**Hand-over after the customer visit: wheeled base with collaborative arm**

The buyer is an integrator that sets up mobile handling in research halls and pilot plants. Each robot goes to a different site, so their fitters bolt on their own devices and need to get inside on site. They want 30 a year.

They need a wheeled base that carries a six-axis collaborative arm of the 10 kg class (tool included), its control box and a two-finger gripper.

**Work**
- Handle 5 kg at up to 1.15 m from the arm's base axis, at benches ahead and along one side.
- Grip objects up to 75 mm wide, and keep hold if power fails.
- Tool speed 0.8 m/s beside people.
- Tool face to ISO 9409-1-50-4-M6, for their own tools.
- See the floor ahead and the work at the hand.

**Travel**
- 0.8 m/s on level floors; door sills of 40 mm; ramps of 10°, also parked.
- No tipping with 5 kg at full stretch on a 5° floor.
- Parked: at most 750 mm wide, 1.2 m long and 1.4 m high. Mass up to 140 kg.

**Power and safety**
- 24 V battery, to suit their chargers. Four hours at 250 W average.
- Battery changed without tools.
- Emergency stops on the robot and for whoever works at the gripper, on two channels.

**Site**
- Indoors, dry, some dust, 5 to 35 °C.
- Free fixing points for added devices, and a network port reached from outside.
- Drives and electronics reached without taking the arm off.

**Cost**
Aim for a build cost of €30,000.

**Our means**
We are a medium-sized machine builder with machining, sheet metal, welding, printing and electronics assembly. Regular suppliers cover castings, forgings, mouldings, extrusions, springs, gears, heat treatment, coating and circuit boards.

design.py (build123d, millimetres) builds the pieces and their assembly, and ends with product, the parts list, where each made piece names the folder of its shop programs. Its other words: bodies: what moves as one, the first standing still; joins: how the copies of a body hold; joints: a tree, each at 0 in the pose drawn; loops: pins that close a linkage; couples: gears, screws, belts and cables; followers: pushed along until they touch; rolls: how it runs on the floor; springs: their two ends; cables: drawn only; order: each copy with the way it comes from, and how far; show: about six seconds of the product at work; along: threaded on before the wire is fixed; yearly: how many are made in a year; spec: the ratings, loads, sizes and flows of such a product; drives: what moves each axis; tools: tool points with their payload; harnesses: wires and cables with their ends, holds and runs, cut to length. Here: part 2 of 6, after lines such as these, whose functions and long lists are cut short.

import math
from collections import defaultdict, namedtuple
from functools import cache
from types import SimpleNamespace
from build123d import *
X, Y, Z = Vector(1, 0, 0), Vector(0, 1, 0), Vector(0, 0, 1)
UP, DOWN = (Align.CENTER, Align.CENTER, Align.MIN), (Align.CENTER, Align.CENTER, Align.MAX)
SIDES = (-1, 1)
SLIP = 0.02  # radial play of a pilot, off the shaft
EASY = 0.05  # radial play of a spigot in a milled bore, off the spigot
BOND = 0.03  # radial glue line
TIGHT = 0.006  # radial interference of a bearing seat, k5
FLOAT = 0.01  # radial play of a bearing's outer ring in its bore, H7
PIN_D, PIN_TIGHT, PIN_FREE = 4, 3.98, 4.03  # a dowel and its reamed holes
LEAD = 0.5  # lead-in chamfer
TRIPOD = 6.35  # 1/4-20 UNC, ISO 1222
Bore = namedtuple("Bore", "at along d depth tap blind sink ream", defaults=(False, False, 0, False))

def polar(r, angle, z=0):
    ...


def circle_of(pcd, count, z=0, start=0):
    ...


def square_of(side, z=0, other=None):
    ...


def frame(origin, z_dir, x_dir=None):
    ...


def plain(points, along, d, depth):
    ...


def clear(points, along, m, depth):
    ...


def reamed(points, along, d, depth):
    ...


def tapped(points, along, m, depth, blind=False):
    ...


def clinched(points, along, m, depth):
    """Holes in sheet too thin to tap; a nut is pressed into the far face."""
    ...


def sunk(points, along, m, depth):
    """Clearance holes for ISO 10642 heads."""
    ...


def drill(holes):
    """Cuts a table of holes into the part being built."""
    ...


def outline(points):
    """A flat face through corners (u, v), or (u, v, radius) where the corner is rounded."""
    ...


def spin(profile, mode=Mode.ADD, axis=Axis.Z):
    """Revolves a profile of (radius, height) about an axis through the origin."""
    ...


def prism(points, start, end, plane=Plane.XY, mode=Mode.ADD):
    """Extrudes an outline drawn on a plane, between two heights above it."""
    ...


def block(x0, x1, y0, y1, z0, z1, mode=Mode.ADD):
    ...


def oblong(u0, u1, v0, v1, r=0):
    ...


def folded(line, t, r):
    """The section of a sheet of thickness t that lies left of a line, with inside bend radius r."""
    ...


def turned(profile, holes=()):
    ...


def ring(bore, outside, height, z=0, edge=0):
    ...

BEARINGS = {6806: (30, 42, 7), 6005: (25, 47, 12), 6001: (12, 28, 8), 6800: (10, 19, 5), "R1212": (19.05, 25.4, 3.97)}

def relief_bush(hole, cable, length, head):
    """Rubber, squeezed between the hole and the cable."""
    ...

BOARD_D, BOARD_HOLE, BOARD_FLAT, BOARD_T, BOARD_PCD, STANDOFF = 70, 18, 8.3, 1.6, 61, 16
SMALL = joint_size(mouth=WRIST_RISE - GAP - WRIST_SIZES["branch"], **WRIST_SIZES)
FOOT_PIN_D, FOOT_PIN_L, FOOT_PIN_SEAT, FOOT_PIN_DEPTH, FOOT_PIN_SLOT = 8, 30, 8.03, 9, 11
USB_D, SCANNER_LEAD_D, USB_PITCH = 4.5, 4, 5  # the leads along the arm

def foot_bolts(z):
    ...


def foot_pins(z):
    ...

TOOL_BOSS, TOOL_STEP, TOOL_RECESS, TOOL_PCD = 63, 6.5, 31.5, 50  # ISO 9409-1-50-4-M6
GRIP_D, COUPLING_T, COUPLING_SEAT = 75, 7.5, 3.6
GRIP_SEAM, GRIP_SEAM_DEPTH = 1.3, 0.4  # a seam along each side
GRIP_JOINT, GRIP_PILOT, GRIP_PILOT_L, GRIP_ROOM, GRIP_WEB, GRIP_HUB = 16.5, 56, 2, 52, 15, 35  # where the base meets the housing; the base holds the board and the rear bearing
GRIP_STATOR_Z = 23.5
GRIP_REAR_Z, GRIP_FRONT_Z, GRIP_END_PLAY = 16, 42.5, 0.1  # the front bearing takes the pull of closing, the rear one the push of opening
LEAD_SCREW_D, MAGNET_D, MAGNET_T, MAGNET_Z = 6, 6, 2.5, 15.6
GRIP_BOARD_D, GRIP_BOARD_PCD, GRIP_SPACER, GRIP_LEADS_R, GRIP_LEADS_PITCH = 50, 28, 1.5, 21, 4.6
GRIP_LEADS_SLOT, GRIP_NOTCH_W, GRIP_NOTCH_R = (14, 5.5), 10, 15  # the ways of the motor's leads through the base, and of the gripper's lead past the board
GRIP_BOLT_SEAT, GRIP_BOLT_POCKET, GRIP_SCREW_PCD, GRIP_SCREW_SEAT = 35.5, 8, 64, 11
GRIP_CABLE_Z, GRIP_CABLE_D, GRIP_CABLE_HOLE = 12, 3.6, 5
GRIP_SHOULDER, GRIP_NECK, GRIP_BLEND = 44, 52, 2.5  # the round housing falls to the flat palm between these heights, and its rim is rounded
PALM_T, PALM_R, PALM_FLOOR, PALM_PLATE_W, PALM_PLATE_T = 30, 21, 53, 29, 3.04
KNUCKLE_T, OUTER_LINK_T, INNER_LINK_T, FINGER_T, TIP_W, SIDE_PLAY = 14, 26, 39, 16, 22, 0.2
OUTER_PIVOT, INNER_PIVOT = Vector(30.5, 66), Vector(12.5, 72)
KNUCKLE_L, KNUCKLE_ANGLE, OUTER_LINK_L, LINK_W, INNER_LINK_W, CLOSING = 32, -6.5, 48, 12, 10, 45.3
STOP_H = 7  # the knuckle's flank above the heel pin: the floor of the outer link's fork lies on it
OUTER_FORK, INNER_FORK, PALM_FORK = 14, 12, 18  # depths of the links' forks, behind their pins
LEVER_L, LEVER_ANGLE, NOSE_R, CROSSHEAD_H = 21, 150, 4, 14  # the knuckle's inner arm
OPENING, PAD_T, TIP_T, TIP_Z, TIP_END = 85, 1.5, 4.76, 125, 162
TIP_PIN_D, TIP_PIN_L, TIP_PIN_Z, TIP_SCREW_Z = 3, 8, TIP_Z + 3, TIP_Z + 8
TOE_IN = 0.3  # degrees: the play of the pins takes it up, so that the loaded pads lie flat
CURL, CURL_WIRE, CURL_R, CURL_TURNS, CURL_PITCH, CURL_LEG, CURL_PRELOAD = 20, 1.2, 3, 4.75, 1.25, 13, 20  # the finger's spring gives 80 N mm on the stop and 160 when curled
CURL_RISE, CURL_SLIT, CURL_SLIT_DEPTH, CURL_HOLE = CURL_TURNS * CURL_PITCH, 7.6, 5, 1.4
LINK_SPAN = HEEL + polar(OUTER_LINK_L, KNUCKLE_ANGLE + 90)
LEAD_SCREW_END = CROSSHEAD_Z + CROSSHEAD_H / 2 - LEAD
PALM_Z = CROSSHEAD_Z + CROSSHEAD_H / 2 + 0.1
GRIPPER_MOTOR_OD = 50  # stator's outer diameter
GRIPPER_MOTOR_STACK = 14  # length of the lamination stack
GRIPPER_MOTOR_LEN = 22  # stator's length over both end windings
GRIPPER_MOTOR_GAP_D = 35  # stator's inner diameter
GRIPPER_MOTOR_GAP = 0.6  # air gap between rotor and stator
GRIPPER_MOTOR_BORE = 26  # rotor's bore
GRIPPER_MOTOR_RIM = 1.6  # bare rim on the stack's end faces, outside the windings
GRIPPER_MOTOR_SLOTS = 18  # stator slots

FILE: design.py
GRIPPER_MOTOR_POLES = 20  # rotor poles


def make_gripper_motor_stack():
    with BuildPart() as stack:
        with Locations((0, 0, GRIPPER_MOTOR_STACK / 2)):
            Cylinder(GRIPPER_MOTOR_OD / 2, GRIPPER_MOTOR_STACK)
            Cylinder(GRIPPER_MOTOR_GAP_D / 2, GRIPPER_MOTOR_STACK, mode=Mode.SUBTRACT)
        with Locations((0, 0, GRIPPER_MOTOR_STACK / 2)):
            with PolarLocations(GRIPPER_MOTOR_GAP_D / 2, GRIPPER_MOTOR_SLOTS):
                Box(2.4, 1.2, GRIPPER_MOTOR_STACK, mode=Mode.SUBTRACT)  # slot mouths between the teeth
    return stack.part


def make_gripper_motor_windings():
    tall = (GRIPPER_MOTOR_LEN - GRIPPER_MOTOR_STACK) / 2
    outer, inner = GRIPPER_MOTOR_OD / 2 - GRIPPER_MOTOR_RIM, GRIPPER_MOTOR_GAP_D / 2 + 1.3
    with BuildPart() as windings:
        for z in (-tall / 2, GRIPPER_MOTOR_STACK + tall / 2):
            with Locations((0, 0, z)):
                Cylinder(outer, tall)
                Cylinder(inner, tall, mode=Mode.SUBTRACT)
        ends = windings.edges().filter_by(GeomType.CIRCLE).group_by(Axis.Z)
        chamfer(ends[0] + ends[-1], tall * 0.3)
        for z in (-tall, GRIPPER_MOTOR_STACK + tall):
            with Locations((0, 0, z)):
                with PolarLocations((outer + inner) / 2, GRIPPER_MOTOR_SLOTS):
                    Box(outer - inner + 2, 0.5 + GRIPPER_MOTOR_OD / 150, tall * 1.5, mode=Mode.SUBTRACT)  # between the coils
    return windings.part


def make_gripper_motor_rotor():
    outer = GRIPPER_MOTOR_GAP_D / 2 - GRIPPER_MOTOR_GAP
    with BuildPart() as rotor:
        with Locations((0, 0, GRIPPER_MOTOR_STACK / 2)):
            Cylinder(outer, GRIPPER_MOTOR_STACK + 4)  # the magnets stand 2 mm out at each end
            Cylinder(GRIPPER_MOTOR_BORE / 2, GRIPPER_MOTOR_STACK + 4, mode=Mode.SUBTRACT)
            with PolarLocations(outer, GRIPPER_MOTOR_POLES):
                Box((outer - GRIPPER_MOTOR_BORE / 2) * 1.1, 0.5, GRIPPER_MOTOR_STACK + 4, mode=Mode.SUBTRACT)  # between the magnets
    return rotor.part


def grip_bolts(z):
    return square_of(35, z, 53.5)


def coupling_profile():
    pilot, r, room = TOOL_RECESS / 2 - SLIP, GRIP_D / 2, GRIP_ROOM / 2
    return [(10, -4), (pilot - LEAD, -4), (pilot, LEAD - 4), (pilot, 0), (r - 0.3, 0), (r, 0.3), (r, COUPLING_T - 0.3), (r - 0.3, COUPLING_T),
            (room, COUPLING_T), (room, COUPLING_SEAT), (10, COUPLING_SEAT)]


def coupling_bolts():
    return clear(circle_of(TOOL_PCD, 4, COUPLING_SEAT, 45), -Z, 6, COUPLING_SEAT)


def coupling_recesses():
    """For the heads of the bolts, and over the flange's dowel."""
    return plain([*circle_of(TOOL_PCD, 4, COUPLING_T, 45), (0, TOOL_PCD / 2, COUPLING_T)], -Z, 11, COUPLING_T - COUPLING_SEAT)


def coupling_holes():
    return coupling_bolts() + tapped(grip_bolts(COUPLING_T), -Z, 4, COUPLING_T) + plain([(0, TOOL_PCD / 2, COUPLING_SEAT)], -Z, 6.1, COUPLING_SEAT)


def make_gripper_coupling():
    return turned(coupling_profile(), coupling_recesses() + coupling_holes())


def grip_seams():
    for s in SIDES:
        block(s * (GRIP_D / 2 - GRIP_SEAM_DEPTH), s * GRIP_D, -GRIP_SEAM / 2, GRIP_SEAM / 2, COUPLING_T, PALM_Z, Mode.SUBTRACT)


def grip_base_profile():
    r, room, pilot, hub, seat = GRIP_D / 2, GRIP_ROOM / 2, GRIP_PILOT / 2 - EASY, GRIP_HUB / 2, BEARINGS[6800][1] / 2 + FLOAT
    step, top = GRIP_JOINT + GRIP_PILOT_L, GRIP_REAR_Z + BEARINGS[6800][2] - 0.5
    return [(room, COUPLING_T), (r - 0.3, COUPLING_T), (r, COUPLING_T + 0.3), (r, GRIP_JOINT), (pilot, GRIP_JOINT), (pilot, step - 0.3), (pilot - 0.3, step), (hub, step), (hub, top),
            (seat + 0.3, top), (seat, top - 0.3), (seat, GRIP_REAR_Z), (seat - 1.2, GRIP_REAR_Z), (seat - 1.2, GRIP_WEB), (room, GRIP_WEB)]


def grip_base_recesses():
    return plain(circle_of(GRIP_SCREW_PCD, 2, COUPLING_T), Z, 6, GRIP_SCREW_SEAT - COUPLING_T)


def grip_base_screws():
    return clear(circle_of(GRIP_SCREW_PCD, 2, GRIP_SCREW_SEAT), Z, 3, GRIP_JOINT - GRIP_SCREW_SEAT)


def grip_base_holes():
    return (grip_base_screws() + clear(grip_bolts(COUPLING_T), Z, 4, GRIP_JOINT - COUPLING_T) + tapped(circle_of(GRIP_BOARD_PCD, 2, GRIP_WEB), Z, 3, 5.5)
            + plain([(0, -GRIP_D / 2, GRIP_CABLE_Z)], Y, GRIP_CABLE_HOLE, (GRIP_D - GRIP_ROOM) / 2 + 1))


def grip_leads_slots():
    """One for the motor's leads, and one behind their soldered ends."""
    with BuildSketch() as slots:
        with PolarLocations(GRIP_LEADS_R, 2, 90, 180):
            SlotOverall(*GRIP_LEADS_SLOT, rotation=90)
    return slots.sketch


def make_gripper_base():
    with BuildPart() as piece:
        spin(grip_base_profile())
        extrude(grip_leads_slots(), GRIP_STATOR_Z, mode=Mode.SUBTRACT)
        grip_seams()
        drill(grip_base_recesses() + grip_base_holes())
    return piece.part


def grip_housing_profile():
    r, pilot, stator, seat = GRIP_D / 2, GRIP_PILOT / 2, GRIPPER_MOTOR_OD / 2 + BOND, BEARINGS[6001][1] / 2 + FLOAT
    step, shoulder, back = GRIP_JOINT + GRIP_PILOT_L + 0.5, GRIP_STATOR_Z + GRIPPER_MOTOR_STACK, GRIP_FRONT_Z + BEARINGS[6001][2]
    return [(pilot + 0.3, GRIP_JOINT), (r, GRIP_JOINT), (r, OUTER_PIVOT.Y + 7, 10), (PALM_R, PALM_Z), (0, PALM_Z), (0, back + 0.5), (seat - 2, back + 0.5), (seat - 2, back), (seat, back),
            (seat, GRIP_FRONT_Z + LEAD), (seat + LEAD, GRIP_FRONT_Z), (stator - 1, GRIP_FRONT_Z), (stator - 1, shoulder), (stator, shoulder),
            (stator, step + LEAD), (stator + LEAD, step), (pilot, step), (pilot, GRIP_JOINT + 0.3)]


def grip_scoop(side):
    """What is milled from one side of the turned housing, in y and z."""
    r, cheek, top = GRIP_D / 2 + 2, PALM_T / 2, PALM_Z + 2
    return [(side * r, GRIP_SHOULDER - 2), (side * (r - 8), GRIP_NECK - 3, 12), (side * cheek, GRIP_NECK, 8), (side * cheek, top), (side * r, top)]


def palm_screws(z):
    return circle_of(21, 2, z, 90)


def palm_pins():
    return reamed([(s * p.X, PALM_T / 2, p.Y) for s in SIDES for p in (OUTER_PIVOT, INNER_PIVOT)], -Y, PIN_TIGHT, PALM_T)


def grip_pockets():
    return plain(grip_bolts(GRIP_NECK), -Z, GRIP_BOLT_POCKET, GRIP_NECK - GRIP_BOLT_SEAT)


def grip_housing_holes():
    return (clear(grip_bolts(GRIP_JOINT), Z, 4, GRIP_BOLT_SEAT - GRIP_JOINT) + tapped(circle_of(GRIP_SCREW_PCD, 2, GRIP_JOINT), Z, 3, 8, True)
            + tapped(palm_screws(PALM_Z), -Z, 3, 7, True) + plain([(0, 0, PALM_FLOOR)], -Z, LEAD_SCREW_D + 1, 2.5))


def make_gripper_housing():
    with BuildPart() as piece:
        spin(grip_housing_profile())
        for side in SIDES:
            prism(grip_scoop(side), -GRIP_D, GRIP_D, Plane.YZ, Mode.SUBTRACT)
            fillet([e for e in piece.edges(Select.NEW) if e.bounding_box().size.Z > 0.01], GRIP_BLEND)
        block(-GRIP_D, GRIP_D, -KNUCKLE_T / 2 - SIDE_PLAY, KNUCKLE_T / 2 + SIDE_PLAY, PALM_FLOOR, PALM_Z, Mode.SUBTRACT)
        grip_seams()
        drill(grip_pockets() + grip_housing_holes() + palm_pins())
    return piece.part


def palm_plate_holes():
    return sunk(palm_screws(PALM_PLATE_T), -Z, 3, PALM_PLATE_T)


def make_palm_plate():
    with BuildPart() as piece:
        prism(oblong(-PALM_PLATE_W / 2, PALM_PLATE_W / 2, -PALM_T / 2, PALM_T / 2, 3), 0, PALM_PLATE_T)
        drill(palm_plate_holes())
    return piece.part


def lead_screw_profile():
    """The motor's shaft and the screw are one piece. It is non-magnetic, or it would short the poles of the encoder magnet in its end."""
    rear, front, seat, r = BEARINGS[6800][0] / 2 + TIGHT / 2, BEARINGS[6001][0] / 2 + TIGHT / 2, GRIPPER_MOTOR_BORE / 2 - BOND, LEAD_SCREW_D / 2
    low, high = GRIP_STATOR_Z - 2, GRIP_STATOR_Z + GRIPPER_MOTOR_STACK + 2
    shoulder, nose = GRIP_REAR_Z + BEARINGS[6800][2] + GRIP_END_PLAY, GRIP_FRONT_Z + BEARINGS[6001][2]
    return [(0, MAGNET_Z), (rear - 0.3, MAGNET_Z), (rear, MAGNET_Z + 0.3), (rear, shoulder), (rear + 1, shoulder), (rear + 1, low), (seat - LEAD, low), (seat, low + LEAD), (seat, high),
            (seat + 1, high), (seat + 1, high + 1.5), (front + 1.5, high + 1.5), (front + 1.5, GRIP_FRONT_Z), (front, GRIP_FRONT_Z), (front, nose - LEAD), (front - LEAD, nose),
            (r, nose, 0.5), (r, LEAD_SCREW_END - LEAD), (r - LEAD, LEAD_SCREW_END), (0, LEAD_SCREW_END)]


def magnet_pocket():
    return plain([(0, 0, MAGNET_Z)], Z, MAGNET_D + 0.1, MAGNET_T)


def make_lead_screw():
    return turned(lead_screw_profile(), magnet_pocket())


def make_encoder_magnet():
    return turned(oblong(0, MAGNET_D / 2, 0, MAGNET_T))


def grip_board_holes():
    return circle_of(GRIP_BOARD_PCD, 2, BOARD_T)


def make_gripper_board():
    with BuildPart() as piece:
        spin(oblong(0, GRIP_BOARD_D / 2, 0, BOARD_T))
        prism(oblong(-GRIP_NOTCH_W / 2, GRIP_NOTCH_W / 2, GRIP_NOTCH_R, GRIP_BOARD_D, 1.5), 0, BOARD_T, mode=Mode.SUBTRACT)
        prism(oblong(-GRIP_BOARD_D, 2 - GRIP_LEADS_R, -GRIP_LEADS_SLOT[0] / 2, GRIP_LEADS_SLOT[0] / 2, 1.5), 0, BOARD_T, mode=Mode.SUBTRACT)
        drill(plain(grip_board_holes(), -Z, 3.2, BOARD_T))
    return piece.part


def make_gripper_spacer():
    return ring(3.2, 6, GRIP_SPACER)


def make_gripper_bush():
    return relief_bush(GRIP_CABLE_HOLE, GRIP_CABLE_D, 6, 1.5)


# The linkage is drawn flat: x as above, y along the tool axis, z through its thickness.
def crosshead_outline():
    jaw, root, under, over = NOSE_R + 0.04, OUTER_PIVOT.X - LEVER_L - NOSE_R - 0.5, 13.3, 14.5
    half = [(under, -CROSSHEAD_H / 2, 1), (under, -jaw), (root, -jaw, 3.4), (root, jaw, 3.4), (over, jaw), (over, CROSSHEAD_H / 2, 1)]
    return half + [(-p[0], *p[1:]) for p in half[::-1]]


def crosshead_holes():
    return tapped([(0, CROSSHEAD_H / 2, 0)], -Y, LEAD_SCREW_D, CROSSHEAD_H)


def make_crosshead():
    with BuildPart() as piece:
        prism(crosshead_outline(), -KNUCKLE_T / 2, KNUCKLE_T / 2)
        drill(crosshead_holes())
    return piece.part


Fork = namedtuple("Fork", "floor out width depth")  # a slot in a link: the middle of its floor, and the way it opens


def forked_link(face, thickness, forks, holes):
    with BuildPart() as piece:
        extrude(face, thickness / 2, both=True)
        for f in forks:
            prism(oblong(0, f.depth + 1, -LINK_W, LINK_W), -f.width / 2, f.width / 2, Plane(f.floor, x_dir=f.out), Mode.SUBTRACT)
        drill(holes)
    return piece.part


def bar_face(length, width):
    with BuildSketch() as face:
        SlotCenterPoint((length / 2, 0), (length, 0), width)
    return face.face()


def knuckle_face():
    """About its pivot, with the heel on +x."""
    nose, across, half = polar(LEVER_L, LEVER_ANGLE - KNUCKLE_ANGLE), polar(1.1, LEVER_ANGLE - KNUCKLE_ANGLE - 90), LINK_W / 2
    with BuildSketch() as face:
        add(outline([(-2, -half, half), (KNUCKLE_L + half, -half, half), (KNUCKLE_L + half, 4.5, 5), (KNUCKLE_L - 2.5, STOP_H), (-5, STOP_H, 10), tuple(nose + across), tuple(nose - across)]))
        with Locations(nose):
            Circle(NOSE_R)
        fillet(face.vertices().sort_by_distance(nose)[:2], 3.3)
    return face.face()


KNUCKLE_FORKS = [Fork(X * (KNUCKLE_L - CURL_SLIT_DEPTH), X, CURL_SLIT, CURL_SLIT_DEPTH + LINK_W / 2)]
OUTER_LINK_FORKS = [Fork(X * STOP_H, -X, KNUCKLE_T + 2 * SIDE_PLAY, STOP_H + LINK_W / 2), Fork(X * (OUTER_LINK_L - OUTER_FORK), X, FINGER_T + 2 * SIDE_PLAY, OUTER_FORK + LINK_W / 2)]
INNER_LINK_FORKS = [Fork(X * PALM_FORK, -X, PALM_T + 2 * SIDE_PLAY, PALM_FORK + INNER_LINK_W / 2), Fork(X * (LINK_SPAN.length - INNER_FORK), X, FINGER_T + 2 * SIDE_PLAY, INNER_FORK + INNER_LINK_W / 2)]


def knuckle_pins():
    return reamed([(x, 0, KNUCKLE_T / 2) for x in (0, KNUCKLE_L)], -Z, PIN_FREE, KNUCKLE_T)


def knuckle_spring_hole():
    return plain([(KNUCKLE_L - CURL_SLIT_DEPTH, CURL_R, -CURL_RISE / 2)], -X, CURL_HOLE, CURL_LEG + 1 - CURL_SLIT_DEPTH)


def make_knuckle():
    return forked_link(knuckle_face(), KNUCKLE_T, KNUCKLE_FORKS, knuckle_pins() + knuckle_spring_hole())


def outer_link_pins():
    return reamed([(x, 0, OUTER_LINK_T / 2) for x in (0, OUTER_LINK_L)], -Z, PIN_TIGHT, OUTER_LINK_T)


def outer_link_spring_hole():
    return plain([(STOP_H, CURL_R, CURL_RISE / 2)], X, CURL_HOLE, CURL_LEG + 1 - STOP_H)


def make_outer_link():
    return forked_link(bar_face(OUTER_LINK_L, LINK_W), OUTER_LINK_T, OUTER_LINK_FORKS, outer_link_pins() + outer_link_spring_hole())


def inner_link_pins():
    """Each ear is reamed from its own side."""
    return [h for s in SIDES for x, d, fork in zip((0, LINK_SPAN.length), (PIN_FREE, PIN_TIGHT), INNER_LINK_FORKS)
            for h in reamed([(x, 0, s * INNER_LINK_T / 2)], Z * -s, d, (INNER_LINK_T - fork.width) / 2)]


def make_inner_link():
    return forked_link(bar_face(LINK_SPAN.length, INNER_LINK_W), INNER_LINK_T, INNER_LINK_FORKS, inner_link_pins())


def make_finger_spring():
    """About the heel pin. Its legs cross, so curling winds it tighter; the coils are drawn as a ring"""
    with BuildPart() as piece:
        spin(oblong(CURL_R - CURL_WIRE / 2, CURL_R + CURL_WIRE / 2 + 0.02, -(CURL_RISE + CURL_PITCH) / 2, (CURL_RISE + CURL_PITCH) / 2))
        with Locations(frame((0, CURL_R, -CURL_RISE / 2), -X), frame((-CURL_R, 0, CURL_RISE / 2), Y)):
            Cylinder(CURL_WIRE / 2, CURL_LEG, align=UP)
    return piece.part


FINGER_FACE = OPENING / 2 + PAD_T + TIP_T
FINGER_BACK = FINGER_FACE + 11.5
PAD_MIDDLE = Vector(OPENING / 2, (TIP_Z + TIP_END) / 2)
TOED = Plane(Pos(PAD_MIDDLE) * Rot(0, 0, TOE_IN) * Pos(-PAD_MIDDLE))  # a finger in the linkage


def finger_outline():
    a, b, top = OUTER_PIVOT + LINK_SPAN, INNER_PIVOT + LINK_SPAN, TIP_SCREW_Z + 4.5
    return [(a.X - 0.5, a.Y - 8, 5.5), (a.X + 7, a.Y - 2, 5), (FINGER_BACK, TIP_Z - 1, 8), (FINGER_BACK, top, 0.6), (FINGER_FACE, top),
            (FINGER_FACE, b.Y + 5.5, 3.4), (b.X - 5.3, b.Y + 3, 3), (b.X - 5.3, b.Y - 4, 4)]


def finger_pins():
    return reamed([TOED.to_local_coords(p + LINK_SPAN) + Z * FINGER_T / 2 for p in (OUTER_PIVOT, INNER_PIVOT)], -Z, PIN_FREE, FINGER_T)


def tip_screw():
    return clear([(FINGER_BACK, TIP_SCREW_Z, 0)], -X, 4, FINGER_BACK - FINGER_FACE)


def finger_holes():
    return tip_screw() + reamed([(FINGER_FACE, TIP_PIN_Z, 0)], X, TIP_PIN_D - 0.02, FINGER_BACK - FINGER_FACE)


def make_finger():
    with BuildPart() as piece:
        prism(finger_outline(), -FINGER_T / 2, FINGER_T / 2)
        drill(finger_pins() + finger_holes())
    return piece.part


TIP_OUTLINE = oblong(-TIP_W / 2, TIP_W / 2, TIP_Z, TIP_END, 2)


def fingertip_holes():
    return tapped([(0, TIP_SCREW_Z, TIP_T)], -Z, 4, TIP_T) + plain([(0, TIP_PIN_Z, TIP_T)], -Z, TIP_PIN_D + 0.1, TIP_T)


def make_fingertip():
    with BuildPart() as piece:
        prism(TIP_OUTLINE, 0, TIP_T)
        drill(fingertip_holes())
    return piece.part


def make_finger_pad():
    with BuildPart() as piece:
        prism(TIP_OUTLINE, 0, PAD_T)
    return piece.part


def make_dowel(d, length):
    return turned([(0, 0), (d / 2 - 0.3, 0), (d / 2, 0.6), (d / 2, length - 0.6), (d / 2 - 0.3, length), (0, length)])


# ---------------------------------------------------------------- wrist sensors: y up, z toward the tool from the middle of the clamp
CLAMP_W, CLAMP_SLIT, CLAMP_FLAT, CLAMP_FLAT_W, CLAMP_SIDE = TOOL_STEP + COUPLING_T, 0.5, 49, 50, 45  # it lies against the tool flange and grips the coupling
EAR_X, EAR_H, EAR_Z = 52.5, 10, 2
WRIST_CAMERA_Y, WRIST_CAMERA_Z, WRIST_SCANNER_Y, WRIST_SCANNER_Z = 62, 5, 90, -31
CAMERA = (90, 25, 25)
SENSOR_POST_W, SENSOR_POST_T, SENSOR_POST_HEAD, CAMERA_SEAT = 26, 12, 30, 3
SCANNER_PLATE_T, SCANNER_PLATE_W, CLIP_TAB_W = 3.04, 50, 15
SENSOR_POST_FRONT, SENSOR_POST_TOP = WRIST_CAMERA_Z - CAMERA[2] / 2 - 0.2, WRIST_SCANNER_Y - SCANNER_PLATE_T  # the post's face keeps the camera square
CLIP_AT, CLIP_BORE, CLIP_T, CLIP_W, CLIP_REACH = frame((-66, WRIST_SCANNER_Y, -33), Y, -X), 8.2, 1.2, 9.5, 10.5  # one clip grips both leads
CLIP_EYE, SADDLE_EYE = Vector(0, CLIP_REACH, CLIP_BORE / 2 + CLIP_T), 4.5


def clamp_face():
    half = [(EAR_X + 4.5, CLAMP_SLIT), (EAR_X + 4.5, EAR_H, 0.6), (CLAMP_SIDE, EAR_H, 3.5), (CLAMP_SIDE - 2, 27, 25), (CLAMP_FLAT_W / 2, CLAMP_FLAT, 4)]
    with BuildSketch() as face:
        add(outline(half + [(-p[0], *p[1:]) for p in half[::-1]]))
        Circle(GRIP_D / 2, mode=Mode.SUBTRACT)
    return face.face()


def ear_points(y):
    return [(s * EAR_X, y, EAR_Z) for s in SIDES]


def sensor_post_bolts(y):
    return [(s * 8.5, y, -1) for s in SIDES]


def upper_clamp_bolts():
    return clear(sensor_post_bolts(CLAMP_FLAT - 6), Y, 4, 6)


def upper_clamp_recesses():
    return plain(sensor_post_bolts(CLAMP_FLAT - 15), Y, 7.5, 9)


def upper_clamp_holes():
    return clear(ear_points(CLAMP_SLIT), Y, 4, EAR_H - CLAMP_SLIT) + upper_clamp_bolts()


def lower_clamp_holes():
    return tapped(ear_points(CLAMP_SLIT), Y, 4, EAR_H - CLAMP_SLIT)


def clamp_half(holes):
    with BuildPart() as piece:
        extrude(clamp_face(), CLAMP_W / 2, both=True)
        drill(holes)
    return piece.part


def make_upper_clamp():
    return clamp_half(upper_clamp_recesses() + upper_clamp_holes())


def make_lower_clamp():
    return clamp_half(lower_clamp_holes())


def camera_holes():
    return tapped([(0, 0, 0)], Z, TRIPOD, 8.5)


def wrist_scanner_holes():
    return tapped([(x, s * 20, 0) for s in SIDES for x in (10, 30)], Z, 3, 6)


def sensor_post_outline():
    """In y and z: a toe under the camera, the column behind it, and a gusseted head."""
    back, tail, toe = SENSOR_POST_FRONT - SENSOR_POST_T, SENSOR_POST_FRONT - SENSOR_POST_HEAD, SENSOR_POST_W / 2 + 0.5
    return [(CLAMP_FLAT, back, 2), (SENSOR_POST_TOP - 13, back, 6), (SENSOR_POST_TOP - 3, tail, 1), (SENSOR_POST_TOP, tail), (SENSOR_POST_TOP, SENSOR_POST_FRONT),
            (WRIST_CAMERA_Y, SENSOR_POST_FRONT, 4), (WRIST_CAMERA_Y, toe), (CLAMP_FLAT, toe)]


def on_post(holes):
    """The post is drawn lying on its side."""
    return [h._replace(at=Plane.YZ.to_local_coords(h.at), along=Plane.YZ.to_local_coords(h.along)) for h in holes]


def wrist_camera_bolt():
    return clear([(0, WRIST_CAMERA_Y - CAMERA_SEAT, WRIST_CAMERA_Z)], Y, TRIPOD, CAMERA_SEAT)


def scanner_plate_bolts(y):
    return [(s * 7, y, SENSOR_POST_FRONT - SENSOR_POST_T / 2 - 1) for s in SIDES]


def sensor_post_recess():
    return on_post(plain([(0, CLAMP_FLAT, WRIST_CAMERA_Z)], Y, 12, WRIST_CAMERA_Y - CAMERA_SEAT - CLAMP_FLAT))


def sensor_post_holes():
    return on_post(wrist_camera_bolt() + tapped(sensor_post_bolts(CLAMP_FLAT), Y, 4, 7.5, True) + tapped(scanner_plate_bolts(SENSOR_POST_TOP), -Y, 4, 9, True))


def make_sensor_post():
    with BuildPart() as piece:
        prism(sensor_post_outline(), -SENSOR_POST_W / 2, SENSOR_POST_W / 2)
        with BuildSketch(Plane.YZ):  # the toe is rounded
            Rectangle(SENSOR_POST_W, 2 * SENSOR_POST_W, align=(Align.MIN, Align.CENTER))
            Circle(SENSOR_POST_W / 2, mode=Mode.SUBTRACT)
        extrude(amount=SENSOR_POST_TOP, mode=Mode.SUBTRACT)
        drill(sensor_post_recess() + sensor_post_holes())
    return piece.part


def wrist_scanner_bolts():
    return clear([(h.at.Y, SENSOR_POST_TOP, WRIST_SCANNER_Z - h.at.X) for h in wrist_scanner_holes()], Y, 3, SCANNER_PLATE_T)


def scanner_plate_screws():
    return sunk(scanner_plate_bolts(WRIST_SCANNER_Y), -Y, 4, SCANNER_PLATE_T)


def clip_nut():
    return clinched([CLIP_AT.position], -Y, 4, SCANNER_PLATE_T)


def make_scanner_plate():
    half, tail, clip = SCANNER_PLATE_W / 2, WRIST_SCANNER_Z - 37, CLIP_AT.position
    tip, low, high = clip.X - CLIP_TAB_W / 2, clip.Z - CLIP_TAB_W / 2, clip.Z + CLIP_TAB_W / 2
    tab = [(low, -half, 4), (low, tip, 4), (high, tip, 4), (high, -half, 4)]  # for the clip
    with BuildPart() as piece:
        prism([(tail, -half, 4), *tab, (SENSOR_POST_FRONT, -half, 4), (SENSOR_POST_FRONT, half, 4), (tail, half, 4)], SENSOR_POST_TOP, WRIST_SCANNER_Y, Plane.ZX)
        drill(scanner_plate_screws() + wrist_scanner_bolts() + clip_nut())
    return piece.part


def make_mast_clip():
    with BuildPart() as piece:
        block(-CLIP_W / 2, CLIP_W / 2, -CLIP_W / 2, CLIP_REACH, 0, 2 * CLIP_T)
        with Locations(frame(CLIP_EYE, X)):
            Cylinder(CLIP_BORE / 2 + CLIP_T, CLIP_W)
            Cylinder(CLIP_BORE / 2, CLIP_W, mode=Mode.SUBTRACT)
        drill(clear([(0, 0, 0)], Z, 4, 2 * CLIP_T))
    return piece.part


def make_lead_saddle():
    """Its foam back takes the curve of the wrist housing; the lead passes along x"""
    with BuildPart() as piece:
        prism([(-12, -1), (12, -1), (12, 1.5), (4, 1.5, 1), (4, SADDLE_EYE + 3.5, 3), (-4, SADDLE_EYE + 3.5, 3), (-4, 1.5, 1), (-12, 1.5)], -7, 7, Plane.YZ)
        with Locations(frame(Z * -SMALL.r, Y)):
            Cylinder(SMALL.r, 30, mode=Mode.SUBTRACT)
        drill(plain([(7, 0, SADDLE_EYE)], -X, SCANNER_LEAD_D - 0.2, 14))
    return piece.part


def make_depth_camera():
    """It stands on z = 0 and looks along -x."""
    w, h, d = CAMERA
    with BuildPart() as piece:
        prism(oblong(-w / 2, w / 2, 0, h, h / 2 - 0.5), -d / 2, d / 2, Plane.YZ)
        fillet(piece.faces().sort_by(Axis.X)[-1].edges(), 4)
        prism(oblong(2 - w / 2, w / 2 - 2, 2, h - 2, h / 2 - 2.5), -d / 2, 1.5 - d / 2, Plane.YZ, Mode.SUBTRACT)
        drill(camera_holes())
    return piece.part


def make_camera_window():
    w, h, d = CAMERA
    with BuildPart() as piece:
        prism(oblong(2 - w / 2, w / 2 - 2, 2, h - 2, h / 2 - 2.5), -d / 2, 1.5 - d / 2, Plane.YZ)
        drill([Bore(Vector(-d / 2, y, h / 2), X, lens, 0.8) for y, lens in ((-32, 8), (-18, 10), (11, 14), (32, 10))])
    return piece.part


def make_wrist_scanner():
    with BuildPart() as piece:
        prism(oblong(-38.5, 38.5, -38.5, 38.5, 28), 0, 21)
        chamfer(piece.faces().sort_by(Axis.Z)[-1].edges(), 1.5)
        spin([(0, 21), (34.5, 21), (34.5, 39, 2), (0, 39)])
        drill(wrist_scanner_holes())
    return piece.part


# ---------------------------------------------------------------- chassis: the nose is -x
WHEELBASE, TRACK, TYRE_D, TYRE_W = 472, 540, 330, 116
AXLE_Z = TYRE_D / 2
TUB_X, TUB_Y, TUB_FLOOR, TUB_T, TUB_BEND, TUB_LIP = 336, 202, 95, 3.42, 5, 32
DECK_X, DECK_Y, DECK_TOP, DECK_T, DECK_CORNER = 346, 314, 371, 4.76, 65
TUB_TOP, TUB_END, TUB_IN, FLOOR_TOP = DECK_TOP - DECK_T, TUB_X - TUB_T, TUB_Y - TUB_T, TUB_FLOOR + TUB_T
BAR, ANGLE, ANGLE_T, BAR_Y = 25.4, 31.75, 4.76, 193  # frame behind the end panels
BAR_X, POST_Y, SILL_Z = TUB_END - BAR / 2, TUB_IN - BAR / 2, FLOOR_TOP + BAR / 2
POST_LOW, POST_HIGH = FLOOR_TOP + BAR, TUB_TOP - ANGLE
POST_FRONT, POST_SIDE = (153, 232, 311), (170, 295)  # heights of the screws
HEAD_ROW = [(y, 348) for y in (-120, -40, 40, 120)]
DECK_SIDE_ROW = [(60 * k - 270, s * 221) for s in SIDES for k in range(10)]
PLATE_STEP, PLATE_X = -52, 255  # the wings of the arm plate; under them the deck's screws go in from below
OPEN_ROW, COVERED_ROW = ([(x, y) for x, y in DECK_SIDE_ROW if (PLATE_STEP < x < PLATE_X) == covered] for covered in (False, True))
DECK_END_ROW = [40 * k - 180 for k in range(10)]
SILL_ROW = (-140, 0, 140)
BUMPER_X, BUMPER_Y, BUMPER_TIP, BUMPER_D, BUMPER_WALL, BUMPER_BEND, BUMPER_SWEEP = 466, 282, 65, 25.4, 2, 51, 45
STAY_Y, STAY_D = 172, 19.05
STAY_L = BUMPER_X - TUB_X
SHELF_TOP, SHELF_T, SHELF_L, SHELF_Y, SHELF_BOLT_Y = 124, 2.28, 122, 135, 110
COLUMN_D, COLUMN_Y, COLUMN_TOP, COLUMN_WALL, COLUMN_EAR_Y, COLUMN_EAR_Z = 56, 29, 307, 3, 36, 217
VENT_Y, VENT_Z, VENT, VENT_D, VENT_SLATS, NOSE_FAN_HOLES = -88, 168, 82, 12, 8, 71.5
WINDOW_Y, WINDOW_Z, WINDOW_W, WINDOW_H = 105, 280, 102, 78
SWITCH_Z, CHARGE_Z = 297, 262
NOSE_HOLE_Y, NOSE_HOLE_Z = 120, 218
STOP_X, STOP_Y = 280, 135  # on the deck, behind the control box; another lies opposite, at the nose
NOSE_CABLE_Z, NOSE_CABLE_HOLE = 262, 36  # behind the column
HUB_PCD, AXLE_HOLE = 78, 42
BATTERY, BATTERY_Y, BATTERY_PLAY, BATTERY_PAD, BATTERY_PAD_SET = (380, 210, 100), -55, 1, 6, 4  # it lies high over the rear axle, against the arm's reach
STRAP_X, STRAP_T, STRAP_W, STRAP_FOOT, STRAP_BEND = (20, 190), 2, 31.75, 27, 3
STRAP_IN, STRAP_H, BATTERY_X = BATTERY[1] / 2 + BATTERY_PLAY, BATTERY[2] + BATTERY_PLAY, TUB_X - BATTERY_PAD_SET - BATTERY[0] / 2
TRAY_X, TRAY_L, TRAY_TOP, TRAY_T, TRAY_LIP, TRAY_BEND, TRAY_BOLT_Z = 235, 124, 224, 3.04, 30, 4, 18
BAY_FRONT, BAY_END, BAY_STOP = BATTERY_X - BATTERY[0] / 2 - BATTERY_PAD_SET, 302, 36  # the rear tray
TRAY_BOLTS = {-1: (-TRAY_X - 40, 40 - TRAY_X), 1: (-25, 125, 275)}
BAY_Y, BAY_LOW, BAY_HIGH, TAIL_DOOR_T, TAIL_DOOR_LAP = 168, 222, 331, 3.04, 7  # the opening in the tail
MOTOR_FACE, MOTOR_D, MOTOR_L, MOTOR_PCD, MOTOR_COLLAR = 123, 80, 205, 66, 15

TORQUE_ARM_L, TORQUE_ARM_T, ANCHOR, ANCHOR_L, ANCHOR_EYE, EYE_BUSH = 150, 6.35, 31.75, 60, 19, (8, 20, 12)
BELT_TAKE_UP, JACK, JACK_L, JACK_Y, JACK_SCREW = 4, 12.7, 40, -62, 25
BELLY_X, BELLY_L, BELLY_W, BELLY_LAP, BELLY_T = 212, 160, 340, 19, 3.04  # an opening in the floor under each gearmotor and its pulleys
SERVICE_Y, SERVICE_Z, AERIAL_X, AERIAL_Y = 105, 170, 285, 55  # the network socket in the tail, and the aerial on the deck
DRIVEN = ((1, -1), (-1, 1))  # left rear and right front axle, as (end, side)
IDLE = tuple((-end, side) for end, side in DRIVEN)


def axle_frame(end, side):
    """z runs outward along an axle from the tub's wall, x is up."""
    return frame((end * WHEELBASE / 2, side * TUB_Y, AXLE_Z), Y * side, Z)


def half_turn(points, end):
    """Points of the nose for end = -1, or their likes at the tail."""
    return [Vector(-end * p[0], -end * p[1], p[2]) for p in points]


def sill_bolts(end):
    return clear(half_turn([(-BAR_X, y, TUB_FLOOR) for y in SILL_ROW], end), Z, 5, TUB_T)


def post_bolts(end, side):
    return clear([(end * BAR_X, side * TUB_Y, z) for z in POST_SIDE], Y * -side, 5, TUB_T)


def tray_bolts(end, side):
    return clear([(x, side * TUB_Y, TRAY_TOP + TRAY_BOLT_Z) for x in TRAY_BOLTS[end]], Y * -side, 4, TUB_T)


def hub_bolts(end, side):
    return clear([Plane(axle_frame(end, side)).from_local_coords(p) for p in circle_of(HUB_PCD, 4, -TUB_T, 45)], Y * side, 6, TUB_T)


def jack_bolts(end, side):
    return clear([Plane(axle_frame(end, side)).from_local_coords(h.at - Z * TUB_T) for h in jack_feet()], Y * side, 5, TUB_T)


def motor_frame(end, side):
    return axle_frame(end, side) * Pos(0, 0, MOTOR_FACE - TUB_Y)


def anchor_bolts(end, side):
    return clear([Plane(motor_frame(end, side)).from_local_coords(h.at - X * TUB_T) for h in anchor_feet()], Z, 6, TUB_T)


def belly_bolts(z):
    """About the middle of a belly plate."""
    return [Vector(e * (BELLY_L + BELLY_LAP) / 2, y, z) for e in SIDES for y in (-165, -85, 0, 85, 165)]


def lip_bolts():
    return clear([(x, y, TUB_TOP - TUB_T) for x, y in COVERED_ROW], Z, 4, TUB_T)


def tub_nuts():
    return clinched([(x, y, TUB_TOP) for x, y in OPEN_ROW], -Z, 4, TUB_T) + clinched([p + X * end * BELLY_X for end in SIDES for p in belly_bolts(TUB_FLOOR)], Z, 4, TUB_T)


def make_tub():
    lip = TUB_TOP - TUB_T
    line = [(-TUB_Y - TUB_LIP, lip), (-TUB_Y, lip), (-TUB_Y, TUB_FLOOR), (TUB_Y, TUB_FLOOR), (TUB_Y, lip), (TUB_Y + TUB_LIP, lip)]
    corners = [(end, side) for end in SIDES for side in SIDES]
    with BuildPart() as piece:
        prism(folded(line, TUB_T, TUB_BEND), -TUB_END, TUB_END, Plane.YZ)
        drill([Bore(axle_frame(end, side).position, Y * -side, AXLE_HOLE, TUB_T) for end, side in corners])
        drill([h for corner in corners for h in post_bolts(*corner) + tray_bolts(*corner)])
        for h in (h for corner in IDLE for h in hub_bolts(*corner)):  # slots, to tension the belts
            prism(oblong(-h.d / 2 - BELT_TAKE_UP, h.d / 2 + BELT_TAKE_UP, -h.d / 2, h.d / 2, h.d / 2), 0, TUB_T, Plane(h.at, x_dir=X, z_dir=h.along), Mode.SUBTRACT)
        drill([h for end, side in DRIVEN for h in hub_bolts(end, side) + anchor_bolts(end, side) + jack_bolts(-end, side) + sill_bolts(end)] + tub_nuts() + lip_bolts())
        for x in (-BELLY_X, BELLY_X):
            prism(oblong(x - BELLY_L / 2, x + BELLY_L / 2, -BELLY_W / 2, BELLY_W / 2, 20), TUB_FLOOR, FLOOR_TOP, mode=Mode.SUBTRACT)
    return piece.part


def make_belly_plate():
    """Gearmotors, belts and the computer's ports are reached behind the two of them, with deck and arm left on"""
    x, y = BELLY_L / 2 + BELLY_LAP, BELLY_W / 2 + 10
    with BuildPart() as piece:
        prism(oblong(-x, x, -y, y, 12), -BELLY_T, 0)
        drill(clear(belly_bolts(-BELLY_T), Z, 4, BELLY_T))
    return piece.part


def sill_holes():
    return (tapped([(-BAR_X, y, FLOOR_TOP) for y in SILL_ROW], Z, 5, 11, True) + clear([(-TUB_END, s * STAY_Y, SILL_Z) for s in SIDES], X, 8, BAR)
            + tapped([(-TUB_END, s * SHELF_BOLT_Y, SILL_Z) for s in SIDES], X, 4, 10, True))


def make_sill():
    with BuildPart() as piece:
        block(-TUB_END, BAR - TUB_END, -BAR_Y, BAR_Y, FLOOR_TOP, POST_LOW)
        drill(sill_holes())
    return piece.part


def post_holes():
    return tapped([(-BAR / 2, 0, z) for z in POST_FRONT], X, 4, 11, True) + tapped([(0, -BAR / 2, z) for z in POST_SIDE], Y, 5, BAR)


def make_corner_post():
    with BuildPart() as piece:
        block(-BAR / 2, BAR / 2, -BAR / 2, BAR / 2, POST_LOW, POST_HIGH)
        drill(post_holes())
    return piece.part


SWITCH_HEAD_ROW = [(WINDOW_Y + dy, 344) for dy in (-31, 0, 31)]
SWITCH_ROW = ([(WINDOW_Y + dy, 326) for dy in (-31, 0, 31)] + [(WINDOW_Y + s * 57, z) for s in SIDES for z in (251, 282, 313)]
              + [(WINDOW_Y + s * 33, z) for s in SIDES for z in (217, 235)])


def header_holes():
    return (tapped([(0, -y, TUB_TOP - z) for y, z in HEAD_ROW + SWITCH_HEAD_ROW], X, 4, ANGLE_T)
            + tapped([(BAR / 2, y, 0) for y in DECK_END_ROW], Z, 4, ANGLE_T))


def make_header():
    """An angle with its heel on the y axis; it is fitted upside down."""
    with BuildPart() as piece:
        prism([(0, 0), (ANGLE, 0), (ANGLE, ANGLE_T), (ANGLE_T, ANGLE_T), (ANGLE_T, ANGLE), (0, ANGLE)], -BAR_Y, BAR_Y, Plane.XZ)
        drill(header_holes())
    return piece.part


def on_nose(points):
    return [(-TUB_X, y, z) for y, z in points]


PANEL_ROW = HEAD_ROW + [(s * POST_Y, z) for s in SIDES for z in POST_FRONT]
TAIL_DOOR_ROW = [(y, z) for y, z in PANEL_ROW if BAY_LOW < z < BAY_HIGH]
SHELF_ROW = [(s * SHELF_BOLT_Y, SILL_Z) for s in SIDES]


def column_nuts():
    return clinched(on_nose([(s * COLUMN_EAR_Y, COLUMN_EAR_Z) for s in SIDES]), X, 4, TUB_T)


def end_panel():
    """The plate and the holes that nose and tail share."""
    prism([(-TUB_Y, TUB_FLOOR, TUB_BEND + TUB_T), (TUB_Y, TUB_FLOOR, TUB_BEND + TUB_T), (TUB_Y, TUB_TOP, 1), (-TUB_Y, TUB_TOP, 1)], -TUB_X, -TUB_END, Plane.YZ)
    drill(clear(on_nose(PANEL_ROW + SHELF_ROW), X, 4, TUB_T) + clear(on_nose([(s * STAY_Y, SILL_Z) for s in SIDES]), X, 8, TUB_T))


def nose_fan_points():
    return [(VENT_Y + p.X, VENT_Z + p.Y) for p in square_of(NOSE_FAN_HOLES)]


def make_nose_panel():
    with BuildPart() as piece:
        end_panel()
        prism(oblong(WINDOW_Y - WINDOW_W / 2, WINDOW_Y + WINDOW_W / 2, WINDOW_Z - WINDOW_H / 2, WINDOW_Z + WINDOW_H / 2, 3), -TUB_X, -TUB_END, Plane.YZ, Mode.SUBTRACT)
        drill(clear(on_nose(SWITCH_ROW + SWITCH_HEAD_ROW), X, 4, TUB_T) + clear(on_nose(nose_fan_points()), X, 3, TUB_T) + column_nuts())
        drill(plain(on_nose([(VENT_Y, VENT_Z)]), X, 72, TUB_T) + plain(on_nose([(0, NOSE_CABLE_Z)]), X, NOSE_CABLE_HOLE, TUB_T))
        drill(plain(on_nose([(s * NOSE_HOLE_Y, NOSE_HOLE_Z) for s in SIDES]), X, 3.5, TUB_T))
    return piece.part


def make_tail_panel():
    with BuildPart() as piece:
        end_panel()
        prism(oblong(-BAY_Y, BAY_Y, BAY_LOW, BAY_HIGH, 4), -TUB_X, -TUB_END, Plane.YZ, Mode.SUBTRACT)
        drill(plain(on_nose([(-SERVICE_Y, SERVICE_Z)]), X, 22.3, TUB_T))
        for k in range(6):  # air outlet
            prism(oblong(-50, 50, 140 + 12 * k, 145 + 12 * k, 2.5), -TUB_X, -TUB_END, Plane.YZ, Mode.SUBTRACT)
    return piece.part


def make_tail_door():
    """Battery and fuses lie behind it"""
    with BuildPart() as piece:
        prism(oblong(-POST_Y - 10, POST_Y + 10, BAY_LOW - TAIL_DOOR_LAP, BAY_HIGH + TAIL_DOOR_LAP, 6), TUB_X, TUB_X + TAIL_DOOR_T, Plane.YZ)
        drill(clear([(TUB_X, y, z) for y, z in TAIL_DOOR_ROW], X, 4, TAIL_DOOR_T))
    return piece.part


SWITCH_PLATE_T, PLATE_SCREW = 4.76, (WINDOW_Y - 38, 312)  # a screw closes a spare hole


def switch_plate_holes():
    return tapped([(-TUB_END, y, z) for y, z in (*SWITCH_ROW, PLATE_SCREW)], X, 4, SWITCH_PLATE_T)


def make_switch_plate():
    with BuildPart() as piece:
        prism(oblong(WINDOW_Y - 65, WINDOW_Y + 65, 210, 333, 3), -TUB_END, SWITCH_PLATE_T - TUB_END, Plane.YZ)
        drill(switch_plate_holes() + plain([(-TUB_END, WINDOW_Y, z) for z in (SWITCH_Z, CHARGE_Z)], X, 22.3, SWITCH_PLATE_T))
    return piece.part


def bumper_end(side):
    heading = polar(1, side * (90 - BUMPER_SWEEP))
    return frame(Y * side * BUMPER_Y + heading * BUMPER_TIP, heading)


def make_bumper_cap():
    r, ribs = BUMPER_D / 2, BUMPER_D / 2 - BUMPER_WALL + 0.02
    return turned([(0, 0), (ribs - 2, 0), (ribs - 2, -11), (ribs - 0.8, -11), (ribs, -10), (ribs, 0), (r, 0), (r, 2, 1), (0, 2)])


def make_bumper():
    with BuildPart() as piece:
        with BuildLine() as path:
            FilletPolyline(bumper_end(-1).position, (0, -BUMPER_Y), (0, BUMPER_Y), bumper_end(1).position, radius=BUMPER_BEND)
        with BuildSketch(Plane(path.wire() @ 0, z_dir=path.wire() % 0)):
            Circle(BUMPER_D / 2)
            Circle(BUMPER_D / 2 - BUMPER_WALL, mode=Mode.SUBTRACT)
        sweep(path=path.wire())
    return piece.part


def stay_holes():
    return tapped([(STAY_L, 0, 0)], -X, 8, 20, True)


def make_bumper_stay():
    """From the bumper's axis along +x."""
    with BuildPart() as piece:
        spin(oblong(0, STAY_D / 2, 0, STAY_L), axis=Axis.X)
        Cylinder(BUMPER_D / 2, 2 * STAY_D, rotation=(90, 0, 0), mode=Mode.SUBTRACT)
        drill(stay_holes())
    return piece.part


# ---------------------------------------------------------------- deck, rails and arm plate
RAIL_X, RAIL_Y, RAIL_W, RAIL_H, RAIL_SLOT, RAIL_LIP, RAIL_FLOOR = 253, 178, 40, 15.88, 8.2, 3, 5
RAIL_ROW = (-200, -100, 0, 100, 200)
PLATE_T, PLATE_NARROW, PLATE_WIDE = 6.35, 196, 297
PLATE_LOW = DECK_TOP + RAIL_H
PLATE_TOP = PLATE_LOW + PLATE_T
PLATE_FRONT_BOLT, PLATE_FLUSH_BOLTS = -222, (12, 238)
WING_SCREW, WING_HOLE = (109, 254), (173, 286)  # spare fixing points on the plate's wings
ARM_X, PAD = -105, 200
DUCT_X, DUCT_D, DUCT_PLUG_T = 130, 60, 12  # cable way under the control box
DUCT_WAYS = ((90, 14, 11.8), (30, 18, 6), (-14, 16.5, 6), (-90, 15, 6), (180, 14, 11.8))  # angle, radius and width for each cable


def pad_bolts(z):
    return [p + X * ARM_X for p in square_of(PAD - 30, z)]


def arm_bolts(z):
    return [p + X * ARM_X for p in foot_bolts(z)]


def arm_pins(z):
    return [p + X * ARM_X for p in foot_pins(z)]


def deck_screws():
    return sunk([(x, y, DECK_TOP) for x, y in OPEN_ROW + [(s * BAR_X, y) for s in SIDES for y in DECK_END_ROW]], -Z, 4, DECK_T)


def deck_holes():
    return deck_screws() + tapped([(x, y, DECK_TOP) for x, y in COVERED_ROW], -Z, 4, DECK_T)


def rail_bolts():
    return clear([(x, s * RAIL_Y, TUB_TOP) for s in SIDES for x in RAIL_ROW], Z, 5, DECK_T)


def make_deck():
    with BuildPart() as piece:
        prism(oblong(-DECK_X, DECK_X, -DECK_Y, DECK_Y, DECK_CORNER), TUB_TOP, DECK_TOP)
        drill(deck_holes() + rail_bolts() + clear(pad_bolts(TUB_TOP), Z, 6, DECK_T) + plain([(DUCT_X, 0, TUB_TOP)], Z, DUCT_D, DECK_T))
        drill(plain([(STOP_X, STOP_Y, TUB_TOP), (-STOP_X, -STOP_Y, TUB_TOP), (AERIAL_X, AERIAL_Y, TUB_TOP)], Z, 22.3, DECK_T))  # IEC 60947-5-1
    return piece.part


def rail_section():
    lip = RAIL_H - RAIL_LIP
    half = [(RAIL_W / 2, 0, 1.5), (RAIL_W / 2, RAIL_H, 1.5), (RAIL_SLOT / 2, RAIL_H, 0.5), (RAIL_SLOT / 2, lip, 0.5), (9, lip, 0.5), (9, RAIL_FLOOR + 3.5, 1), (5.5, RAIL_FLOOR, 1)]
    with BuildSketch() as section:
        add(outline(half + [(-u, v, r) for u, v, r in half[::-1]]))
        with Locations((-14.5, RAIL_H / 2), (14.5, RAIL_H / 2)):
            Circle(3, mode=Mode.SUBTRACT)
        with Locations(*((s * RAIL_W / 2, RAIL_H / 2) for s in SIDES)):  # a groove along each side
            RectangleRounded(1.6, 4, 0.6, mode=Mode.SUBTRACT)
    return section.face()


def rail_holes():
    return tapped([(x, 0, 0) for x in RAIL_ROW], Z, 5, RAIL_FLOOR)


def make_rail():
    with BuildPart() as piece:
        extrude(Plane.YZ * rail_section(), RAIL_X, both=True)
        drill(rail_holes())
    return piece.part


def slot_nut_holes(m):
    return tapped([(0, 0, 1.2)], -Z, m, 7.6)


def make_slot_nut(m):
    half = [(4.35, -6.4), (6.75, -4), (6.75, 0), (3.9, 0), (3.9, 1.2)]
    with BuildPart() as piece:
        prism(half + [(-u, v) for u, v in half[::-1]], -8, 14, Plane.YZ)
        drill(slot_nut_holes(m))
    return piece.part


def arm_pad_holes():
    return tapped(arm_bolts(PLATE_LOW), -Z, 8, RAIL_H) + tapped(pad_bolts(PLATE_LOW), -Z, 6, RAIL_H) + reamed(arm_pins(PLATE_LOW), -Z, FOOT_PIN_D - 0.02, RAIL_H)


def make_arm_pad():
    with BuildPart() as piece:
        prism(oblong(ARM_X - PAD / 2, ARM_X + PAD / 2, -PAD / 2, PAD / 2, 12), DECK_TOP, PLATE_LOW)
        drill(arm_pad_holes() + plain([(ARM_X, 0, DECK_TOP)], Z, 120, RAIL_H))
    return piece.part


def plate_front_bolts():
    return clear([(PLATE_FRONT_BOLT, s * RAIL_Y, PLATE_TOP) for s in SIDES], -Z, 8, PLATE_T)


def plate_flush_bolts():
    return sunk([(x, s * RAIL_Y, PLATE_TOP) for x in PLATE_FLUSH_BOLTS for s in SIDES], -Z, 6, PLATE_T)


def stand_bolts(z):
    return [(BOX_MID + e * STAND_BOLT, s * STAND_BOLT_Y, z) for e in SIDES for s in SIDES]


def comb_bolts(z):
    return [(COIL_X + e * COMB_BOLT, s * COIL_R, z) for e in SIDES for s in SIDES]


def wing_screws():
    return tapped([(WING_SCREW[0], s * WING_SCREW[1], PLATE_TOP) for s in SIDES], -Z, 3, PLATE_T)


def arm_plate_holes():
    return plate_flush_bolts() + wing_screws() + tapped(stand_bolts(PLATE_TOP), -Z, 6, PLATE_T) + tapped(comb_bolts(PLATE_TOP), -Z, 4, PLATE_T)


def make_arm_plate():
    half = [(-PLATE_X, -PLATE_NARROW, 22), (PLATE_STEP, -PLATE_NARROW, 12), (PLATE_STEP, -PLATE_WIDE, 30), (PLATE_X, -PLATE_WIDE, 30)]
    with BuildPart() as piece:
        prism(half + [(x, -y, r) for x, y, r in half[::-1]], PLATE_LOW, PLATE_TOP)
        drill(arm_plate_holes() + plate_front_bolts() + clear(arm_bolts(PLATE_TOP), -Z, 8, PLATE_T) + plain([(DUCT_X, 0, PLATE_TOP)], -Z, DUCT_D, PLATE_T))
        drill(clear(arm_pins(PLATE_TOP), -Z, FOOT_PIN_D, PLATE_T) + clear([(WING_HOLE[0], s * WING_HOLE[1], PLATE_TOP) for s in SIDES], -Z, 5, PLATE_T))
    return piece.part


# ---------------------------------------------------------------- running gear: z outward along the axle from the tub's wall
AXLE_D, STUB_D, KEY, KEY_SEAT, KEY_DEPTH = 25, 20, 6, 5.98, 3.5  # DIN 6885, with a P9 seat in the axle
BEARING_SPAN, SEAL_Z, HOUSING_L, HOUSING_R, NUT_RING_T = 28, 41, 50, 47, 6.35
END_FLOAT = 0.3  # between the inner bearing and the wall
HUB_Z, HUB_END, HUB_FLANGE, HUB_PILOT, WHEEL_PCD = 52, 77, 118, 64, 100
WHEEL_Z, DISC_T, RIM_R, BEAD_R = TRACK / 2 - TUB_Y, 4, 92, 78
BELT_PITCH, BELT_W, PULLEY_TEETH, PULLEY_L = 8, 30, 32, 50  # HTD 8M
PULLEY_Z, AXLE_END = -12, -106
IDLE_END = PULLEY_Z - PULLEY_L
KEYS = ((HUB_Z + 12, 20), (PULLEY_Z - 24, 32), (AXLE_END + 26, 32))  # middle and length for hub, pulley and gearmotor
PITCH_R = PULLEY_TEETH * BELT_PITCH / (2 * math.pi)
LUGS, LUG_H, LUG_W = 14, 13, 13


def bearing_housing_profile():
    """The outer rings slide in, and lie between its shoulder and the tub's wall."""
    seat = BEARINGS[6005][1] / 2 + FLOAT
    return [(seat + LEAD, 0), (HOUSING_R, 0), (HOUSING_R, 10 - LEAD), (HOUSING_R - LEAD, 10), (30, 10, 2), (30, HOUSING_L - 1), (29, HOUSING_L), (15, HOUSING_L), (15, SEAL_Z + 7), (20, SEAL_Z + 7),
            (20, BEARING_SPAN + 12 + LEAD), (20 + LEAD, BEARING_SPAN + 12), (seat, BEARING_SPAN + 12), (seat, LEAD)]


def bearing_housing_holes():
    return clear(circle_of(HUB_PCD, 4, 10, 45), -Z, 6, 10)


def nut_ring_holes():
    return tapped(circle_of(HUB_PCD, 4, NUT_RING_T, 45), -Z, 6, NUT_RING_T)


def make_nut_ring():
    """It lies inside the wall, so that a belt is tensioned from outside"""
    with BuildPart() as piece:
        with BuildSketch():
            Circle(HUB_PCD / 2 + 7)
            Circle(HUB_PCD / 2 - 7, mode=Mode.SUBTRACT)
        extrude(amount=NUT_RING_T)
        drill(nut_ring_holes())
    return piece.part


def make_bearing_housing():
    return turned(bearing_housing_profile(), bearing_housing_holes())


def jack_feet():
    return tapped([(s * 13, JACK_Y, 0) for s in SIDES], Z, 5, JACK)


def jack_holes():
    return jack_feet() + tapped([(0, JACK_Y - JACK / 2, JACK / 2)], Y, 6, JACK)


def make_belt_jack():
    """Its screw pushes an idle axle's housing along the slots"""
    with BuildPart() as piece:
        block(-JACK_L / 2, JACK_L / 2, JACK_Y - JACK / 2, JACK_Y + JACK / 2, 0, JACK)
        drill(jack_holes())
    return piece.part


def axle_profile(end):
    r, stub, tip = AXLE_D / 2 + TIGHT, STUB_D / 2 - 0.01, HUB_END - 0.5
    return [(0, end), (stub - 1, end), (stub, end + 1), (stub, PULLEY_Z), (r - LEAD, PULLEY_Z), (r, PULLEY_Z + 1), (r, 12 + END_FLOAT), (15, 12 + END_FLOAT), (15, BEARING_SPAN), (r, BEARING_SPAN),
            (r, HUB_Z - 1), (r - LEAD, HUB_Z), (stub, HUB_Z), (stub, tip - 1), (stub - 1, tip), (0, tip)]


def axle_holes():
    return tapped([(0, 0, HUB_END - 0.5)], -Z, 8, 18, True)


def key_outline(middle, length, width=KEY_SEAT):
    return oblong(-width / 2, width / 2, middle - length / 2, middle + length / 2, width / 2)


def keyed_axle(end, keys):
    with BuildPart() as piece:
        spin(axle_profile(end))
        for key in keys:
            prism(key_outline(*key), STUB_D / 2 - KEY_DEPTH, STUB_D, Plane.YZ, Mode.SUBTRACT)
        drill(axle_holes())
    return piece.part


def make_axle():
    return keyed_axle(AXLE_END, KEYS)


def make_idle_axle():
    return keyed_axle(IDLE_END, KEYS[:2])


def make_key(length):
    with BuildPart() as piece:
        prism(key_outline(0, length, KEY), STUB_D / 2 - KEY_DEPTH, STUB_D / 2 - KEY_DEPTH + KEY, Plane.YZ)
    return piece.part


KEYWAY_TOP = STUB_D / 2 + 2.8


def keyway(z0, z1):
    block(0, KEYWAY_TOP, -KEY / 2 - 0.01, KEY / 2 + 0.01, z0, z1, Mode.SUBTRACT)


def hub_profile():
    bore, face, pilot = STUB_D / 2, WHEEL_Z - DISC_T / 2, HUB_PILOT / 2 - 0.1
    return [(bore + LEAD, HUB_Z), (HUB_FLANGE / 2 - 1, HUB_Z), (HUB_FLANGE / 2, HUB_Z + 1), (HUB_FLANGE / 2, face - LEAD), (HUB_FLANGE / 2 - LEAD, face), (pilot, face),
            (pilot, HUB_END - 1), (pilot - 1, HUB_END), (bore, HUB_END), (bore, HUB_Z + LEAD)]


def hub_holes():
    return tapped(circle_of(WHEEL_PCD, 4, HUB_Z, 25), Z, 8, WHEEL_Z - DISC_T / 2 - HUB_Z)


def make_wheel_hub():
    with BuildPart() as piece:
        spin(hub_profile())
        keyway(HUB_Z, HUB_END)
        drill(hub_holes())
    return piece.part


AXLE_CAP = [(4.5, 0), (12.4, 0), (12.4, 6), (11.4, 7), (4.5, 7)]


def make_axle_cap():
    return turned(AXLE_CAP)


def make_axle_seal():
    return turned([(AXLE_D / 2 + TIGHT, 4), (18, 5), (18, 0), (20.1, 0), (20.1, 7), (AXLE_D / 2 + TIGHT, 7)])


def make_rim():
    """A two-piece pressed steel rim about its middle plane."""
    half = [(HUB_PILOT / 2, DISC_T / 2), (62, DISC_T / 2, 3), (65, 22, 4), (BEAD_R - 2, 27, 3), (BEAD_R - 2, 46, 5), (RIM_R - 3, 47, 2), (RIM_R - 2, 52), (RIM_R, 52), (RIM_R - 1, 45),
            (BEAD_R, 44), (BEAD_R, 25), (67, 20)]
    return turned(half + [(64, 0)] + [(p[0], -p[1], *p[2:]) for p in half[::-1]], clear(circle_of(WHEEL_PCD, 4, DISC_T / 2, 25), -Z, 8, DISC_T))
